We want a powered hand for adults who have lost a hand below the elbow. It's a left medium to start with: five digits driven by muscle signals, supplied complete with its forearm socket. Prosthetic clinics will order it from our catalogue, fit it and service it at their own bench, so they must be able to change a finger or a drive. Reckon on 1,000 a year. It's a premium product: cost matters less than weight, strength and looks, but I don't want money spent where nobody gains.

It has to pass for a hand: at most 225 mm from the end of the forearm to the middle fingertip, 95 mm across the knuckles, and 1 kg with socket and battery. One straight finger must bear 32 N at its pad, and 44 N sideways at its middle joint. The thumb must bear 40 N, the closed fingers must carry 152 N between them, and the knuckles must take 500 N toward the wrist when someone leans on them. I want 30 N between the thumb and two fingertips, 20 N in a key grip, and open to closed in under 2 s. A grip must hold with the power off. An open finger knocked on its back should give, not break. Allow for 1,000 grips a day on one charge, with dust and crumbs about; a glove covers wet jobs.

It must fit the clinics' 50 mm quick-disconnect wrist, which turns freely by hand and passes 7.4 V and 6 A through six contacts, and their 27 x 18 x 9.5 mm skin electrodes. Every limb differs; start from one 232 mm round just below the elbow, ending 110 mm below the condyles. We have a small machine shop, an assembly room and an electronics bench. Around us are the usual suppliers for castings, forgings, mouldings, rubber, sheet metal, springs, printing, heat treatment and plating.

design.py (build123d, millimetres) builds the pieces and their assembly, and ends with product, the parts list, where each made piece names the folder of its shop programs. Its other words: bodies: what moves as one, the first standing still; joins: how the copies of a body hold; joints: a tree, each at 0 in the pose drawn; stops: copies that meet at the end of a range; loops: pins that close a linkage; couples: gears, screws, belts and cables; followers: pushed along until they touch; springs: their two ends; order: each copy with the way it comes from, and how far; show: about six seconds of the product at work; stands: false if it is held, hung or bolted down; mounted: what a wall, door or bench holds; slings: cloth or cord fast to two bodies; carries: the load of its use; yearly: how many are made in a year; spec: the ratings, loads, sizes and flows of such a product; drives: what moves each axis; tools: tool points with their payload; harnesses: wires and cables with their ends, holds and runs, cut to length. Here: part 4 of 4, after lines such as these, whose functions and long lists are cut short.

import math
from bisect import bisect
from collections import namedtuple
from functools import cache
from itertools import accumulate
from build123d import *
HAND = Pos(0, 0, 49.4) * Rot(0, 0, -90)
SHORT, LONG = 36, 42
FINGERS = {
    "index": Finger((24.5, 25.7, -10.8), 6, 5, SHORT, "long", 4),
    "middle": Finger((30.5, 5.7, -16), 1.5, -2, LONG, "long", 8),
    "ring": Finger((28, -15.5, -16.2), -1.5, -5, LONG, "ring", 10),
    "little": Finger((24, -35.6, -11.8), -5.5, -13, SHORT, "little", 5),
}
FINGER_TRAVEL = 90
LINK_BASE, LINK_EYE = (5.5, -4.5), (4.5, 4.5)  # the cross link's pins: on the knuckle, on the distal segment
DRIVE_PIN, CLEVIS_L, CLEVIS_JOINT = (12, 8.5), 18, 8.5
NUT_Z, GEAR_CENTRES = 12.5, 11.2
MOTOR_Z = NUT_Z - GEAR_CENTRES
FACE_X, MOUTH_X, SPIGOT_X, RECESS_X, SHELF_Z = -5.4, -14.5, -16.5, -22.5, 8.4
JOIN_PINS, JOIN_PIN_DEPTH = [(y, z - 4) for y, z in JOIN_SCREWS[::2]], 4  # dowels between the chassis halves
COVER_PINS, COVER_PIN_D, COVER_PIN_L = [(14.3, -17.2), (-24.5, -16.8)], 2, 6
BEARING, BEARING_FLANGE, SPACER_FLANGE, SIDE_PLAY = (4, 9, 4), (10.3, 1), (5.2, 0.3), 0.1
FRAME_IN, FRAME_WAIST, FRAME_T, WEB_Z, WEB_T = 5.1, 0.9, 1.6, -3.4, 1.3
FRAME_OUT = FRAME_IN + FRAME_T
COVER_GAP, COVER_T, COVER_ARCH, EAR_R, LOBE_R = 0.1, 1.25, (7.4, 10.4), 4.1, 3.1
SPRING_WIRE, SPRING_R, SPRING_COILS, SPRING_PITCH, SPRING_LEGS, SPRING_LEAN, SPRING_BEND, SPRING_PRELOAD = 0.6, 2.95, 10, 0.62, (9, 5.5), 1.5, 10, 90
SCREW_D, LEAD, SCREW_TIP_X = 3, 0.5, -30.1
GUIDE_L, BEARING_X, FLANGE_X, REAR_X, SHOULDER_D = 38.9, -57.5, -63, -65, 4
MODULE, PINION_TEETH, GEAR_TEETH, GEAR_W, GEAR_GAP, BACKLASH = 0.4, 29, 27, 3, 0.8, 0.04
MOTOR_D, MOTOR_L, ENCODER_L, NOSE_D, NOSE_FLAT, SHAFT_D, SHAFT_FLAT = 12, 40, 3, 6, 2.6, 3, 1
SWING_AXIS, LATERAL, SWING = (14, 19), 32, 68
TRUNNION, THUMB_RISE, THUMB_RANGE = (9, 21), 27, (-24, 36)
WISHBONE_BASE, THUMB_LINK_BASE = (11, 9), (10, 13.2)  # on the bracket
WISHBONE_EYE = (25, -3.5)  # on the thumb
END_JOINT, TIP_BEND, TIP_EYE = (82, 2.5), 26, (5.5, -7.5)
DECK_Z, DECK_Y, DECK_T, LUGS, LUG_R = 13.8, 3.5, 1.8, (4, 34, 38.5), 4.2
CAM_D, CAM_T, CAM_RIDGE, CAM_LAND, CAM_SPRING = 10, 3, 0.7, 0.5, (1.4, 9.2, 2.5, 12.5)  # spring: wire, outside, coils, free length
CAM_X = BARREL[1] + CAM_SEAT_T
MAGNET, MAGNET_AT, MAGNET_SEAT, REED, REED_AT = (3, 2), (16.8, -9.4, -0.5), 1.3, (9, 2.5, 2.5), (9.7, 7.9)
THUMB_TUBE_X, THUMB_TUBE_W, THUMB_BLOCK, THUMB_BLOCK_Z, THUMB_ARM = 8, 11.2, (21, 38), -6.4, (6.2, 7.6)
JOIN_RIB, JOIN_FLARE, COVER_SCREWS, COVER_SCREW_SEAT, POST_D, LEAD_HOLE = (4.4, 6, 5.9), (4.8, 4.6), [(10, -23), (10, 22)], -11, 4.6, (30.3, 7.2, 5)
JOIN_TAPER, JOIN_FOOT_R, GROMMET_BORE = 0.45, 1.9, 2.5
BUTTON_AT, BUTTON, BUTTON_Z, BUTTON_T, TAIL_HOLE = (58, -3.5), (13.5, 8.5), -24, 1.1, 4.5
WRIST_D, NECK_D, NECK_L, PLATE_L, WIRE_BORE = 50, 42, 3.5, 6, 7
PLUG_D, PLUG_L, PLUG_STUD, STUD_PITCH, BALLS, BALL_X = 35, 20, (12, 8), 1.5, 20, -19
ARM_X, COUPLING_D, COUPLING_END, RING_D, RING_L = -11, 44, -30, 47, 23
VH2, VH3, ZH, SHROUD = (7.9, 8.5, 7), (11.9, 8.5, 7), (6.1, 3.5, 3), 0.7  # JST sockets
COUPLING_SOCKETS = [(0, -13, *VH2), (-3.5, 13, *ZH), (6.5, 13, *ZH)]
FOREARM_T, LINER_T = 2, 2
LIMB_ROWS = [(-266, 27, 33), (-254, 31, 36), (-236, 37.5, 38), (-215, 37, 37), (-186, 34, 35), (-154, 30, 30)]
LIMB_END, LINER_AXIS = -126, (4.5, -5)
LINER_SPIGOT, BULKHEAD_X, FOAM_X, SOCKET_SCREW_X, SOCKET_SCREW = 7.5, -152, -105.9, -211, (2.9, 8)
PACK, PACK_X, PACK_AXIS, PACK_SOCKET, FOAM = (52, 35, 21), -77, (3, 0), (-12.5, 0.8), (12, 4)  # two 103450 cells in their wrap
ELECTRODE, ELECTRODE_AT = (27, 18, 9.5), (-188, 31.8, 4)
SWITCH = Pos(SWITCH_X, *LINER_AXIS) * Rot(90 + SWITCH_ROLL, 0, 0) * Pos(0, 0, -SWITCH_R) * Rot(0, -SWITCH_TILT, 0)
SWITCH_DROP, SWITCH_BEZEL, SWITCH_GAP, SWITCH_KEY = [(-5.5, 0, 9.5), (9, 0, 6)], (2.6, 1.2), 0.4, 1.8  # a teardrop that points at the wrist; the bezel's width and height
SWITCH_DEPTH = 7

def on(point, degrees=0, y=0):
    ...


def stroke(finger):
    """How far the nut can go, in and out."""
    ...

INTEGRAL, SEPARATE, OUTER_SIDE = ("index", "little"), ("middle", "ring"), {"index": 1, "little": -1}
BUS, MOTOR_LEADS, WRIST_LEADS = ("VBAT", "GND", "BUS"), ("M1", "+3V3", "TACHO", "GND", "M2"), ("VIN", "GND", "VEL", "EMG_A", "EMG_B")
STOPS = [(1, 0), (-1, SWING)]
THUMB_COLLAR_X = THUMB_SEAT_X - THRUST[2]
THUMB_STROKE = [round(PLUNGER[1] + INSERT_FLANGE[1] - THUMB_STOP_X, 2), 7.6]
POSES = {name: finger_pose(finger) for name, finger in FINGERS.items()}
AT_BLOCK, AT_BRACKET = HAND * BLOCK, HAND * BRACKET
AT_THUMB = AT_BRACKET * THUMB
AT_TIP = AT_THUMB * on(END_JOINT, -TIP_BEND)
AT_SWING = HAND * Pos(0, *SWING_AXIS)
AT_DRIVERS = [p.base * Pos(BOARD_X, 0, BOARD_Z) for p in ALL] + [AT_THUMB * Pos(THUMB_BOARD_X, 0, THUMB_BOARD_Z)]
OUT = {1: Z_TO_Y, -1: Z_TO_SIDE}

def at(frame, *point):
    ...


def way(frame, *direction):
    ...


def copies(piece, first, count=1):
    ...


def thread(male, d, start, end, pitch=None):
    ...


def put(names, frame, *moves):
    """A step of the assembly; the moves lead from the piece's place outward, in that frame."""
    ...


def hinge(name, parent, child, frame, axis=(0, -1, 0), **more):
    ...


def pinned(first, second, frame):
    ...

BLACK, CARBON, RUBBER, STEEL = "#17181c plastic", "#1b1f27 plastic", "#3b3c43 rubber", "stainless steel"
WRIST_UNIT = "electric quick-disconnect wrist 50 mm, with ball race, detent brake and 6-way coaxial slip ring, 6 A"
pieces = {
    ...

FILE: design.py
    "Wrist plug": {"bought": WRIST_UNIT, "finish": "brass", "grams": 55, "threads": [thread(True, PLUG_STUD[0], (0, 0, -PLATE_L), (0, 0, PLUG_STUD[1] - PLATE_L), STUD_PITCH)]},
    "Wrist coupling": {"bought": WRIST_UNIT, "finish": "blackened steel", "grams": 25},
    "Lock ring": {"bought": "round wire snap ring for a 44 bore, 1 mm spring steel", "finish": "steel", "flexible": True},
    "Button": {"bought": "membrane switch, oval 27 x 17, self-adhesive, with leads", "finish": "#2c2d2c plastic", "material": "PET", "grams": 0.5},
    "Reed switch": {"bought": "moulded reed switch 9 x 2.5 x 2.5, with leads", "finish": BLACK, "grams": 0.2},
    "Grommet": {"bought": f"split rubber grommet for a 5 hole, bore {GROMMET_BORE}", "finish": "black rubber", "material": "rubber", "grams": 0.1},
    "Battery": {"bought": "lithium polymer pack 2 x 103450, 7.4 V 2.2 Ah, with protection board, 6.3 A fuse and thermistor", "finish": "#d8dade plastic", "grams": 80},
    "Power switch": {"bought": "socket power switch and charging port, 8.4 V 6 A", "finish": "#9a6b3c plastic", "grams": 8},
    "Electrode": {"bought": "myoelectric electrode with amplifier, 5 to 19 V, 27 x 18 x 9.5", "finish": BLACK, "grams": 4.5},
}

bodies = {
    "socket": ["Forearm shell-1", "Inner socket-1", "Lamination ring-1", "Wrist coupling-1", "Lock ring-1", "Battery-1", "Power switch-1", *copies("Foam pad", 1, 2), *copies("Electrode", 1, 2), *copies("Socket screw", 1, 2)],
    "palm": ["Rear chassis-1", "Front chassis-1", "Wrist plug-1", "Wrist plate-1", "Back cover-1", "Button-1", "Gaiter-1", "Main board-1", "Main board screw-1", "Gear cover-1", "Pivot bolt-1", "Swing washer-1", "Cam spring-1", "Reed switch-1", "Grommet-1",
             *(name for piece, count in (("Wrist screw", 2), ("Chassis screw", 3), ("Cover pin", 2), ("Cover screw", 2), ("Gear cover screw", 2), ("Knuckle", 2), ("Tenon pin", 4), ("Knuckle bush", 8), ("Link base pin", 4), ("Actuator housing", 4),
                                         ("Chassis link", 1), ("Chassis link pin", 1), ("Chassis link screw", 1), ("Key screw", 4), ("Chassis dowel", 2), ("Screw bearing outer", 4), ("Screw bush", 4), ("Finger motor", 4), ("Motor screw", 8), ("Driver board", 4), ("Board screw", 8)) for name in copies(piece, 1, count))],
    "thumb bracket": ["Thumb bracket-1", "Cam seat-1", "Magnet-1", "Trunnion pin-1", "Wishbone base pin-1", "Link base pin-5", *copies("Thumb adjuster", 1, 2)],
    "thumb cam": ["Cam-1"],
    "trunnion": ["Trunnion nut-1", "Nut insert-5"],
    "thumb": ["Thumb frame-1", "Thumb bearing outer-1", "Thumb bush-1", "Thumb motor-1", "Thumb motor screw-1", "Thumb shell inner-1", "Thumb shell outer-1", "Thumb axle-1", "Driver board-5", *copies("Board screw", 9, 2), *copies("Axle screw", 17, 2), *copies("Wishbone stub pin", 1, 2), *copies("Thumb shell screw", 1, 2)],
    "thumb screw": ["Thumb lead screw-1", "Thumb bearing inner-1", "Thumb motor shaft-1"],
    "wishbone": ["Wishbone-1"],
    "thumb link": ["Thumb link-1"],
    "thumb tip": ["Thumb tip inner-1", "Thumb tip outer-1", "Thumb pad-1", "Thumb tip pin-1", *copies("Tip screw", 13, 2)],
}
joins = [  # pressed bearings, gears and fixed dowels also take retaining compound
    *([name, "Forearm shell-1", "glue"] for name in ("Lamination ring-1", "Power switch-1")), *([name, "Inner socket-1", "glue"] for name in ("Foam pad-1", *copies("Electrode", 1, 2))),
    # a prosthetist laminates the ring in, and beds switch and electrodes in silicone so that they come out again
    ["Gaiter-1", "Back cover-1", "clamp"],  # its beads are pinched between cover and chassis; the cover's screws are tightened last, under the lifted strap
    ["Foam pad-2", "Battery-1", "glue"], ["Button-1", "Back cover-1", "glue"], ["Reed switch-1", "Rear chassis-1", "glue"], ["Magnet-1", "Thumb bracket-1", "glue"],
    *([name, "Front chassis-1", "press"] for name in ("Chassis link pin-1", *copies("Cover pin", 1, 2), *copies("Chassis dowel", 1, 2))),
    *([name, "Thumb bracket-1", "press"] for name in ("Trunnion pin-1", "Wishbone base pin-1", "Link base pin-5")),
    *([name, "Thumb frame-1", "press"] for name in copies("Wishbone stub pin", 1, 2)),
]
joints = [
    hinge("wrist", "socket", "palm", HAND * Pos(BALL_X, 0, 0), (1, 0, 0), holds_by=["Wrist plug-1", "Wrist coupling-1"]),  # a whole turn against the detents lets the hand go
    hinge("thumb swing", "palm", "thumb bracket", AT_SWING * Pos(TRUNNION[0], 0, 0), (1, 0, 0), range=[0, SWING], holds_by=["Cam-1", "Cam seat-1"]),
    hinge("thumb cam", "palm", "thumb cam", AT_SWING * Pos(CAM_X, 0, 0), (1, 0, 0), type="slide", range=[0, CAM_RIDGE + 0.1]),
    hinge("thumb flex", "thumb bracket", "trunnion", AT_THUMB, (0, 1, 0), range=list(THUMB_RANGE), holds_by=["Thumb lead screw-1", "Nut insert-5"]),
    hinge("thumb stroke", "trunnion", "thumb", AT_THUMB * Pos(THUMB_BLOCK[0], 0, 0), (1, 0, 0), type="slide", range=THUMB_STROKE),
    hinge("thumb screw", "thumb", "thumb screw", AT_THUMB * Pos(THUMB_COLLAR_X, 0, 0), (1, 0, 0)),
    hinge("wishbone", "thumb bracket", "wishbone", AT_BRACKET * on(WISHBONE_BASE), (0, 1, 0)),
    hinge("thumb link", "thumb bracket", "thumb link", AT_BRACKET * on(THUMB_LINK_BASE), (0, 1, 0)),
    hinge("thumb end joint", "thumb", "thumb tip", AT_TIP, (0, 1, 0)),
]
loops = [pinned("wishbone", "thumb", AT_THUMB * on(WISHBONE_EYE)), pinned("thumb link", "thumb tip", AT_TIP * on(TIP_EYE))]
couples = [{"follows": "thumb screw", "drive": "thumb stroke", "ratio": 360 / LEAD, "between": ["Thumb lead screw-1", "Nut insert-5"]}]
springs = [{"copy": "Cam spring-1", "from": ["thumb cam", at(AT_SWING, CAM_X + CAM_T, 0, 0)], "to": ["palm", at(AT_SWING, LUGS[1], 0, 0)]}]
# At its 1.4 A limit a finger's motor gives 6.7 mN m x 6.6 x 27/29 x 0.88 = 36 mN m at the screw (greased bronze, efficiency 0.33): 150 N on the nut, 2.0 N m at the bent knuckle,
# 34 N in the tripod grip, and 20 mm/s unloaded at 7.4 V. The thumb's gives 4.8 x 21 x 0.8 = 80 mN m: 330 N on its stroke, 3.8 N m on a lever of 11.5, or 26 N in the key grip.
# At their rated torque they give 0.55 and 0.4 of that; a grip lasts a second. The rated loads put up to 489 N (at the index tip) and 487 N on the thrust bearings.
# The digits open at a third of that force as they near their stops, so that the full current always frees them.
# There is no brake as a part: the M3 screws lock themselves (lead angle 3.4 degrees, friction angle 6.6) and hold the load without power
drives = [{"joint": "thumb stroke", "by": ["Thumb motor-1", "Thumb motor shaft-1"], "rated": 130, "peak": 330, "speed": 8, "brake": True}]
stops = [{"joint": "thumb swing", "at": swing, "between": [name, "Rear chassis-1"]} for name, (_, swing) in zip(copies("Thumb adjuster", 1, 2), STOPS)]
stops.append({"joint": "thumb stroke", "at": THUMB_STROKE[0], "between": ["Thumb bush-1", "Nut insert-5"]})
actuators, fingers, fitting, keying, pinning, drawn_back = [], {}, [], {}, {}, {}

for number, (name, finger) in enumerate(FINGERS.items(), 1):
    pose, own, pair = POSES[name], lambda piece: f"{piece}-{number}", lambda piece: copies(piece, 2 * number - 1, 2)
    size, rank = "Short" if finger.length == SHORT else "Long", 1 if name in ("index", "middle") else 2
    frame, cover, link = (f"{size} {piece}-{rank}" for piece in ("proximal frame", "proximal cover", "cross link"))
    tip_in, tip_out = (f"{finger.tip.title()} tip {side}-{number if finger.tip == 'long' else 1}" for side in ("inner", "outer"))
    tip_pad, mount = "Little pad-1" if name == "little" else own("Finger pad"), f"Knuckle-{number - 1}" if name in SEPARATE else "Front chassis-1"
    axle_screws, tip_screws = copies("Axle screw", 4 * number - 3, 4), copies("Tip screw", 3 * number - 2, 3)
    bodies |= {
        f"{name} proximal": [frame, cover, own("Return spring"), *pair("Axle"), *pair("Spacer"), *axle_screws],
        f"{name} distal": [tip_in, tip_out, tip_pad, own("Link tip pin"), *tip_screws],
        f"{name} link": [link],
        f"{name} clevis": [own(piece) for piece in ("Clevis link", "Clevis fork", "Clevis pin", "Cross pin")],
        f"{name} nut": [own("Nut"), own("Nut insert"), own("Tapered pin")],
        f"{name} screw": [own("Lead screw"), own("Gear"), own("Screw bearing inner")],
        f"{name} rotor": [own("Finger motor shaft"), own("Pinion")],
    }
    joins += [[cover, frame, "glue"], [own("Pinion"), own("Finger motor shaft"), "glue"], *([first, second, "press"] for first, second in (
        *((bush, mount) for bush in pair("Knuckle bush")), (own("Link base pin"), mount), (own("Tapered pin"), own("Nut")),
        (own("Clevis pin"), own("Clevis link")), (own("Clevis pin"), own("Clevis fork")), (own("Cross pin"), own("Clevis fork")), (own("Gear"), own("Lead screw"))))]
    joints += [
        hinge(f"{name} knuckle", "palm", f"{name} proximal", pose.base, range=[-finger.flex, FINGER_TRAVEL - finger.flex], holds_by=[own("Lead screw"), own("Nut insert")]),
        hinge(f"{name} middle joint", f"{name} proximal", f"{name} distal", pose.distal),
        hinge(f"{name} link", "palm", f"{name} link", pose.link),
        hinge(f"{name} nut", "palm", f"{name} nut", pose.base * Pos(SPIGOT_X, 0, NUT_Z), (1, 0, 0), type="slide", range=stroke(finger)),
        hinge(f"{name} clevis", f"{name} nut", f"{name} clevis", pose.nut),
        hinge(f"{name} screw", "palm", f"{name} screw", pose.base * Pos(FLANGE_X, 0, NUT_Z), (1, 0, 0)),
        hinge(f"{name} rotor", "palm", f"{name} rotor", pose.base * Pos(FLANGE_X, 0, MOTOR_Z), (1, 0, 0)),
    ]
    loops += [pinned(f"{name} link", f"{name} distal", pose.distal * on(LINK_EYE)), pinned(f"{name} proximal", f"{name} clevis", pose.proximal * on(DRIVE_PIN))]
    couples += [{"follows": f"{name} screw", "drive": f"{name} nut", "ratio": -360 / LEAD, "between": [own("Lead screw"), own("Nut insert")]},
                {"follows": f"{name} rotor", "drive": f"{name} screw", "ratio": -GEAR_TEETH / PINION_TEETH, "between": [own("Pinion"), own("Gear")]}]
    springs.append({"copy": own("Return spring"), "from": [f"{name} proximal", at(pose.proximal, finger.length - 8.8, 3.3, WEB_Z + 0.2)], "to": [f"{name} distal", at(pose.distal, SPRING_LEGS[1], -3.2, -SPRING_R)]})
    drives.append({"joint": f"{name} knuckle", "by": [own("Finger motor"), own("Finger motor shaft")], "rated": 1.1, "peak": 2.0, "speed": 85, "brake": True})
    stops.append({"joint": f"{name} nut", "at": stroke(finger)[1], "between": [own("Nut"), own("Key screw")]})
    step = lambda names, *moves: put(names, pose.base, *moves)
    actuators.append({"group": f"{name} actuator", "steps": [
        {"put": [own("Actuator housing")]}, step([own("Screw bearing outer"), own("Screw bearing inner")], (-12, 0, 0)), step(own("Lead screw"), (-40, 0, 0)), step(own("Screw bush"), (-12, 0, 0)), step(own("Gear"), (-10, 0, 0)),
        step([own("Finger motor"), own("Finger motor shaft")], (0, 0, -15)), step(pair("Motor screw"), (-12, 0, 0)), step(own("Pinion"), (-10, 0, 0)), step(own("Driver board"), (0, 0, 10)), step(pair("Board screw"), (0, 0, 10)),
        {"group": f"{name} nut", "steps": [{"put": [own("Nut")]}, step(own("Nut insert"), (-12, 0, 0))]}, step(f"@{name} nut", (24, 0, 0))]})
    fingers[name] = [
        *(step(name, (0, side * (BEARING[2] + 0.5), 0), (20, 0, 0)) for side, *both in zip(OUT, pair("Knuckle bush"), pair("Spacer")) for name in both),
        {"group": f"{name} finger", "steps": [
            {"put": [tip_in]}, step(tip_pad, (0, -15, 0)), step(own("Return spring"), (0, -15, 0)), step(own("Link tip pin"), (0, -12, 0)), step(link, (0, -15, 0)), step(tip_out, (0, -15, 0)), step(tip_screws, (0, -12, 0)),
            put(frame, pose.proximal, (0, 0, -25)), step(pair("Axle")[1], (0, -16, 0)), put(cover, pose.proximal, (0, 0, -25)), step(axle_screws[2], (0, 8, 0)), step(axle_screws[3], (0, -8, 0)),
            {"group": f"{name} clevis", "steps": [{"put": [own("Clevis fork")]}, put(own("Clevis link"), pose.clevis, (-8, 0, 0)), step(own("Clevis pin"), (0, 8, 0))]},
            step(f"@{name} clevis", (0, 0, 20)), step(own("Cross pin"), (0, 16, 0))]},
        step(f"@{name} finger", (25, 0, 0)), step(own("Link base pin"), (0, (1 if number < 3 else -1) * 14, 0)),
        step(pair("Axle")[0], (0, (1 if number < 3 else -1) * 18, 0)), *(step(screw, (0, side * 4.55, 0), (0, 0, -20)) for side, screw in zip(OUT, axle_screws))]
    fitting.append(step(f"@{name} actuator", (-32, 0, 0), (0, 0, -40)))
    keying[name] = step(own("Key screw"), (0, 0, -25))
    unit = [*map(own, ("Actuator housing", "Screw bearing outer", "Screw bush", "Finger motor", "Driver board", "Nut", "Nut insert")), *pair("Motor screw"), *pair("Board screw"), *bodies[f"{name} screw"], *bodies[f"{name} rotor"]]
    drawn_back[name] = {copy: way(pose.base, -5.3, 0, 0) for copy in unit}
    pinning[name] = step(own("Tapered pin"), (0, 8, 0), (0, 0, 20))

order = [
    {"put": ["Front chassis-1"]}, put(copies("Cover pin", 1, 2) + copies("Chassis dowel", 1, 2), AT_BLOCK, (-10, 0, 0)), put("Chassis link pin-1", AT_BLOCK, (0, 0, -12)),
    *fingers["index"], *fingers["little"], *actuators, *fitting, *(step for name in INTEGRAL for step in (keying[name], pinning[name])),
    {"group": "thumb", "steps": [
        {"put": ["Thumb frame-1"]}, put(["Thumb motor-1", "Thumb motor shaft-1"], AT_THUMB, (10, 0, 0), (0, 0, 20)), put("Thumb motor screw-1", AT_THUMB, (0, 0, 10)),
        *(put(names, AT_THUMB, (-30, 0, 0)) for names in (["Thumb bearing outer-1", "Thumb bearing inner-1"], "Thumb lead screw-1", "Thumb bush-1")),
        {"group": "trunnion", "steps": [{"put": ["Trunnion nut-1"]}, put("Nut insert-5", AT_THUMB, (12, 0, 0))]},
        put("@trunnion", AT_THUMB, (-22, 0, 0)), put("Driver board-5", AT_THUMB, (0, 0, 10)), put(copies("Board screw", 9, 2), AT_THUMB, (0, 0, 10)),
        {"group": "thumb tip", "steps": [{"put": ["Thumb tip inner-1"]}, *(put(name, AT_TIP, (0, -20, 0)) for name in ("Thumb pad-1", "Thumb tip pin-1", "Thumb link-1", "Thumb tip outer-1", copies("Tip screw", 13, 2)))]},
        put("@thumb tip", AT_THUMB, (0, 0, -25)), put("Thumb axle-1", AT_THUMB, (0, -20, 0)),
        {"group": "thumb base", "steps": [{"put": ["Thumb bracket-1"]}, put("Wishbone-1", AT_BRACKET, (0, 0, 30)), put("Wishbone base pin-1", AT_THUMB, (0, -16, 0)), put("Magnet-1", AT_SWING * Rot(-SWING, 0, 0), (0, -8, 0)),
                                          *(put(name, AT_SWING * Rot(-swing, 0, 0), (0, 0, -10)) for name, (_, swing) in zip(copies("Thumb adjuster", 1, 2), STOPS))]},
        put("@thumb base", AT_BRACKET, (0, 0, -30)), put("Trunnion pin-1", AT_THUMB, (0, -12, 0)), put("Link base pin-5", AT_THUMB, (0, -12, 0)),
        *(put(name, AT_THUMB, (0, side * 10, 0)) for side, name in zip(OUT, copies("Wishbone stub pin", 1, 2)))]},

    {"group": "rear", "steps": [
        {"put": ["Rear chassis-1"]}, put(["Reed switch-1", "Grommet-1"], HAND, (0, 0, 15)), put("Swing washer-1", HAND, (0, 0, 15)), put("@thumb", AT_BRACKET, (0, -10, 25)),
        put("Cam seat-1", HAND, (2, 0, 0), (0, -4, 6), (0, 0, 20)), {"group": "detent", "steps": [{"put": ["Cam-1"]}, put("Cam spring-1", HAND, (10, 0, 0))]}, put("@detent", HAND, (0, 0, 9), (CAM_RIDGE + 0.1, 0, 0), (0, -20, 15)),
        put("Pivot bolt-1", HAND, (40, 0, 0), (0, -15, 15)), put("Wrist plate-1", HAND, (-15, 0, 0)), put(copies("Wrist screw", 1, 2), HAND, (-15, 0, 0)),
        put("Main board-1", HAND, (0.8, 0, -0.8), (0, 0, -35)), put("Main board screw-1", HAND, (0, 0, -35))]},
    # The middle and ring fingers stand before the chassis screws, so they go on after them; their nuts are drawn back for the tenon pins
    put("@rear", AT_BLOCK, (JOIN_PIN_DEPTH - COVER_PIN_L - 0.1, 0, 0), (0, 0, 45)), put(copies("Chassis screw", 1, 3), AT_BLOCK, (40, 0, 0)),
    *(step for k, name in enumerate(SEPARATE) for step in (
        {"group": f"{name} digit", "steps": [{"put": [f"Knuckle-{k + 1}"]}, *fingers[name]]}, put(f"@{name} digit", POSES[name].base, (100, 0, 0)),
        put(copies("Tenon pin", 2 * k + 1, 2), POSES[name].base, (0, 0, 28)) | {"aside": drawn_back[name]}, keying[name], pinning[name])),
    put("Gear cover-1", HAND, (0, 0, -40)), put(copies("Gear cover screw", 1, 2), HAND, (0, 0, -40)), put("Chassis link-1", HAND, (0, 0, -25)), put("Chassis link screw-1", HAND, (-20, 0, 0)),
    put(["Wrist plug-1", "Wrist coupling-1"], HAND, (-15, 0, 0)),
    *(put(name, AT_THUMB, (0, side * 15, 0)) for side, *names in zip(OUT, ("Thumb shell inner-1", "Thumb shell outer-1"), copies("Thumb shell screw", 1, 2), copies("Axle screw", 17, 2)) for name in names),
    {"group": "back", "steps": [{"put": ["Back cover-1"]}, put("Button-1", HAND, (0, 0, -10))]},
    put("@back", AT_BLOCK, (-2.7, 0, 0), (0, 0, -35)), put(copies("Cover screw", 1, 2), HAND, (0, 0, -25)), put("Gaiter-1", HAND, (0, 60, 80)),
    {"group": "socket", "steps": [
        {"put": ["Forearm shell-1"]}, put("Lamination ring-1", HAND, (30, 0, 0)), put("Power switch-1", HAND * SWITCH, (0, 0, -20)),
        {"group": "pack", "steps": [{"put": ["Battery-1"]}, put("Foam pad-2", HAND, (0, 0, 10))]}, put("@pack", HAND, (-170, 0, 0)),
        {"group": "liner", "steps": [{"put": ["Inner socket-1"]}, put("Foam pad-1", HAND, (10, 0, 0)), *(put(name, HAND, (0, side * 20, 0)) for side, name in zip(OUT, copies("Electrode", 1, 2)))]},
        put("@liner", HAND, (-130, 0, 0)), *(put(name, HAND, (0, -side * 15, 0)) for side, name in zip(OUT, copies("Socket screw", 1, 2)))]},
    put("@socket", HAND, (-30, 0, 0)), {"put": ["Lock ring-1"], "in_place": "opened"},
]


def leads(copy, frame, point, out, row, pitch=0.8, by="lead"):
    return {"on": copy, "by": by, "at": at(frame, *point), "out": way(frame, *out), "row": way(frame, *row), "pitch": pitch}


def harness(name, after, first, second, length, route, nets, sizes, cover="twisted", holds=None):
    """Wires from pin to pin of two ends; sizes are (wire, amps without end)."""
    return {"name": name, "after": after, "ends": {"a": first, "b": second}, "holds": holds or {}, "runs": [{"via": ["a", length, *route, "b"], "cover": cover} if cover else ["a", length, *route, "b"]],
            "wires": [[net, f"a.{pin}", f"b.{pin}", *size] for pin, (net, size) in enumerate(zip(nets, sizes), 1)]}


def through(frame, *points):
    return [at(frame, *point) for point in points]


def on_main(ref):
    return {"board": "Main board-1", "ref": ref, "keyed": "each lead reaches only its own socket"}


def on_driver(number, ref):
    return {"board": f"Driver board-{number}", "ref": ref, "by": "solder", "out": way(AT_DRIVERS[number - 1], 1 if ref == "J2" else -1, 0, 0.2), "after": f"Board screw-{2 * number}"}


def fused(number):
    return (f"VBAT>VBAT{number}", *BUS[1:])


def on_switch(side):
    x, _, r = SWITCH_DROP[1]
    return leads("Power switch-1", HAND * SWITCH, (x, side * (r - SWITCH_BEZEL[0]), SWITCH_DEPTH - 1), (1, side * 0.6, 0.5), (-0.6, side, 0), 1.6)


def on_coupling(k, plug):
    y, z, _, _, deep = COUPLING_SOCKETS[k]
    return {"on": "Wrist coupling-1", "by": plug, "at": at(HAND, COUPLING_END - deep, y, z), "out": way(HAND, -1, 0, 0), "row": way(HAND, 0, 1, 0), "keyed": "marked open and close"}


# Rails
#   VBAT  7.4 V from the pack in the socket, 2 A without end and 4.7 to 5.5 A at a five-digit stall: the pack's 6.3 A fuse, battery lead and power lead (AWG20, JST VH, 10 A),
#         power switch (the stop), the wrist's slip ring, wrist lead (AWG20, Nano-Fit, 6 A), slow 6 A fuse F1, then a 2 A fuse and a bus lead (AWG26, JST PH, 2 A) for each driver board.
#   VEL   7.4 V for both electrodes, from the main board's 50 mA resettable fuse back through a ring of its own in the wrist.
#   +3V3  one 250 mA regulator on each board: controllers, radio, Hall encoders, button, reed switch and beeper.
# The leads' currents are means over use: a motor runs for about a second, and draws nothing while it holds.
# Each motor and its encoder hang on their own driver board by a motor lead. The bridge chops at 1.4 A. While the motor turns, its branch carries all of that,
# 70% of what fuse and plug are rated for; at a stall it carries 0.93 A cold and 1.18 A warm. Five digits that started together would draw 7 A,
# so the main board starts them 20 ms apart, and it holds their total to 5.5 A.
# Button and reed switch plug into the main board, and the pack's thermistor goes to the charging port.
MOTOR_CORES = {"M1": ("AWG28 PTFE red", 0.8), "M2": ("AWG28 PTFE black", 0.8), "+3V3": ("AWG32 PTFE orange", 0.01), "TACHO": ("AWG32 PTFE white", 0.01), "GND": ("AWG32 PTFE blue", 0.01)}
MOTOR_WIRES = [MOTOR_CORES[net] for net in MOTOR_LEADS]
BUS_WIRES = [("AWG26 flex red", 0.8), ("AWG26 flex black", 0.8), ("AWG28 flex yellow", 0.01)]
ELECTRODE_WIRES = [(f"AWG28 flex {colour}", 0.001) for colour in ("red", "black", "yellow")]
SWITCH_WIRES = [("AWG30 PTFE white", 0.001), ("AWG30 PTFE black", 0.001)]
POWER_WIRES = [("AWG20 PTFE red", 2), ("AWG20 PTFE black", 2)]
BUS_ROUTES = {
    "index": (48, (22, 20.5, 6.6), (17.5, 19, 0), (14, 17.5, -8), (8.4, 14.8, -8)),
    "middle": (45, (24, 6, 3.8), (18, 5.5, 0), (15.5, 5, -8), (8.6, 4.9, -7.5)),
    "ring": (40, (22, -9.6, 3.5), (17, -10, 0), (14.5, -9.5, -8), (8.6, -6, -7)),
    "little": (40, (18, -21, 6), (14, -20, 0), (12, -17.5, -9), (8.2, -14.2, -8)),
}
harnesses = []
for number, (name, (length, *route)) in enumerate(BUS_ROUTES.items(), 1):
    base, s = POSES[name].base, 1 if name == "index" else -1
    harnesses += [
        harness(f"{name.title()} motor lead", f"Board screw-{2 * number}", leads(f"Finger motor-{number}", base, (-25.5, 3.6 * s, 6.1), (-0.7, 0.35 * s, 0.6), (0, 0.8, -0.6 * s), 0.75), on_driver(number, "J2"),
                28, through(base, (-30.5, 5.6 * s, 11.5), (-33.5, 4.6 * s, 17), (-37.5, 1.5 * s, 20.4)), MOTOR_LEADS, MOTOR_WIRES, None),
        harness(f"{name.title()} bus lead", "Chassis screw-3", on_driver(number, "J1"), on_main(f"J{number + 1}"), length, through(HAND, *route), fused(number), BUS_WIRES)]
harnesses += [
    harness("Thumb motor lead", "Board screw-10", leads("Thumb motor-1", AT_THUMB, (70, 0, MOTOR_D / 2), (-1, 0, 0.3), (0, -1, 0), 0.75), on_driver(5, "J2"), 18, [], MOTOR_LEADS, MOTOR_WIRES, "bonded"),
    harness("Thumb bus lead", "Main board screw-1", on_driver(5, "J1"), on_main("J6"), 11,
            ["frame", 64, *through(AT_BRACKET, (14.5, -4, 31), (16, -8.5, 21), (26, -8.5, 7)), "deck", 44, *through(HAND, (27, 8, 6.2), (20.5, 6.8, 4.6), (16.5, 7.4, -2), (14.4, 10, -6.5))], fused(5), BUS_WIRES, None,
            {"frame": {"tie": "Thumb frame-1", "at": at(AT_THUMB, 19, 0, THUMB_TUBE_W / 2 + 1), "along": way(AT_THUMB, -1, 0, 0)},
             "deck": {"by": "Grommet-1", "at": at(HAND, *LEAD_HOLE[:2], DECK_Z - DECK_T / 2), "along": way(HAND, 0, 0, -1)}}),
    harness("Reed lead", "Main board screw-1", leads("Reed switch-1", HAND, (REED_AT[0] + 2.5, REED_AT[1] - REED[1] / 2, DECK_Z + 1), (1, -0.8, 0), (0, 0, 1)), on_main("J7"),
            36, through(HAND, (16.5, 4.9, 14.7), (20.5, 4.6, 16.6), (25.5, 4.8, 17.4), (29.6, 6.2, 16), (30.4, 6.8, 13), (31.6, 7.2, 9.4)), ("REED", "GND"), SWITCH_WIRES),
    harness("Wrist lead", "Wrist plug-1", leads("Wrist plug-1", HAND, (-PLATE_L, 0, 0), (1, 0, 0), (0, -1, 0), 1.2), on_main("J1") | {"fitted_in_place": True}, 42, through(HAND, (2.5, -0.5, -1), (5.8, -4, -8), (9, -6, -14), (13, -5, -12)),
            WRIST_LEADS, [*POWER_WIRES, *((f"AWG26 PTFE {colour}", 0.002) for colour in ("orange", "green", "white"))], None),
    harness("Button lead", "Chassis link screw-1", leads("Button-1", HAND, (*BUTTON_AT, BUTTON_Z), (-1, 0, 0.9), (0, 1, 0)), on_main("J8"),
            85, through(HAND, (45, -2.5, -21.4), (22, -0.5, -21.5), (15, 3.6, -20), (12.5, 8, -12)), ("BUTTON", "GND"), SWITCH_WIRES),
    harness("Battery lead", "@pack", {"on": "Battery-1", "by": "JST VH 3", "at": at(HAND * Pos(PACK_X, *PACK_AXIS), -PACK[0] / 2 - VH3[2], *PACK_SOCKET), "out": way(HAND, -1, 0, 0), "row": way(HAND, 0, 0, 1)},
            on_switch(1), 90, through(HAND, (-124, -11, 4.5), (-120, -4, 12), (-118, 12, 11), (-124, 27, 11), (-135, 35, 13)), ("VBAT", "GND", "NTC"), [*POWER_WIRES, ("AWG22 PTFE white", 0.001)], None),
    # The power lead and the electrodes' leads have the slack for the coupling to be plugged in 60 mm outside its ring, and for the inner socket to be drawn out
    harness("Power lead", "Power switch-1", on_switch(-1), on_coupling(0, "JST VH 2"),
            84, [*through(HAND, (-134, 38, 3), (-118, 27, 4), (-109, 16, -4), (-106.5, 11, -20)), "wall", 154,
                 *through(HAND, (-66, 11, -21), (-56, 3, -21), (-66, -5, -20), (-90, -5, -18), (-99, 3, -16), (-90, 11, -15), (-68, 4, -14))], ("VBAT", "GND"), POWER_WIRES,
            holds={"wall": {"by": "tape", "on": "Forearm shell-1", "at": at(HAND, -92, 7, -30), "along": way(HAND, 1, 0, 0.18)}}),
    *(harness(f"{name} electrode lead", "@liner", leads(f"Electrode-{k}", HAND * Pos(0, *LINER_AXIS), (ELECTRODE_AT[0] + ELECTRODE[0] / 2, s * (ELECTRODE_AT[1] + 8), ELECTRODE_AT[2]), (1, -0.15 * s, 0), (0, 0, 1)), on_coupling(3 - k, "JST ZH 3"),
              22, ["cup", 247, *through(HAND, (-147, LINER_AXIS[0] + 33 * s, 3), (-138, LINER_AXIS[0] + 26 * s, 18), (-112, 5 + 17 * s, 21), (-104, 5 + 9 * s, 24), (-114, 5 + 3 * s, 26), (-132, 5 + 4 * s, 27), (-139, 5 + 11 * s, 26), (-128, 5 + 16 * s, 19),
                           (-102, 3 + 13 * s, 15), (-85, 3 + 13 * s, 17), (-66, 3 + 12 * s, 15))], ("VEL", "GND", net), ELECTRODE_WIRES,
              holds={"cup": {"by": "tape", "on": "Inner socket-1", "after": f"Electrode-{k}", "at": at(HAND * Pos(0, *LINER_AXIS), BULKHEAD_X - 2, s * (LIMB_ROWS[-1][1] + LINER_T + 0.9), ELECTRODE_AT[2] + 1), "along": way(HAND, 1, 0, 0)}})
      for k, name, s, net in ((1, "Close", 1, "EMG_A"), (2, "Open", -1, "EMG_B"))),
]


def grip(seconds, fingers, thumb, swing=0, wrist=0):
    return {"move": {**{f"{name} knuckle": angle for name, angle in zip(FINGERS, fingers)}, "thumb flex": thumb, "thumb swing": swing, "wrist": wrist}, "seconds": seconds}


OPEN, KEY = (0, 0, 0, 0), (43, 45, 48, 52)
product = {
    "name": "Myoelectric hand, left, on its forearm socket",
    "yearly": 1000,
    "pieces": pieces, "bodies": bodies, "joins": joins, "joints": joints, "loops": loops, "couples": couples, "springs": springs, "drives": drives,
    "followers": [{"joint": "thumb cam", "between": ["Cam-1", "Cam seat-1"], "toward": -1}],
    "stops": stops,
    "slings": [["Gaiter-1", "palm", "thumb"]],
    "harnesses": harnesses,
    "order": order,
    # The rated 152 N, shared by the four fingers where a load lies on them, and the thumb's key grip of 26 N; the 40 N that it bears unpowered stand under spec
    "tools": [{"on": bodies[f"{name} proximal"][0], "at": at(pose.proximal, DRIVE_PIN[0], 0, DRIVE_PIN[1] + LOBE_R), "payload_kg": 3.9} for name, pose in POSES.items()]
             + [{"on": "Thumb pad-1", "at": at(AT_TIP, 18, 0, -9), "payload_kg": 2.65}],
    "show": [
        grip(0.6, KEY, 0), grip(0.5, KEY, 19.9), grip(1, OPEN, -18), grip(0.9, OPEN, -18, SWING, 45), grip(0.7, (0, 64, 64, 64), -5, SWING, 45), grip(0.7, (66, 64, 64, 64), -5, SWING, 45),
        grip(0.6, (10, 10, 62, 62), -5, SWING, 45), grip(0.6, (33, 31.9, 62, 62), 12, SWING, 45), grip(0.7, OPEN, -5, SWING, 45), grip(0.7, OPEN, 0),
    ],
    "carries": [{"on": [bodies[f"{name} proximal"][0] for name in FINGERS], "newtons": 152}],
    "stands": False, "mounted": ["Inner socket-1"],
    # 625 g for the hand with its wrist; the 250 g of socket, battery and electrodes are an estimate
    "spec": {"grams": 875, "volts": 7.4, "loads": [
        {"on": "Long tip inner-2", "newtons": 32, "way": way(POSES["middle"].distal, 0, 0, -1), "at": at(POSES["middle"].distal, 38, 0, 6)},
        {"on": "Short proximal frame-1", "newtons": 44, "way": way(POSES["index"].distal, 0, -1, 0), "at": at(POSES["index"].distal, 0, FRAME_OUT, 0)},
        {"on": "Thumb tip inner-1", "newtons": 40, "way": way(AT_TIP, 0, 0, 1), "at": at(AT_TIP, 18, 0, -3)},
        {"on": "Front chassis-1", "newtons": 500, "way": way(HAND, -1, 0, 0), "at": at(AT_BLOCK, 24, -5, -16)},
    ]},
}
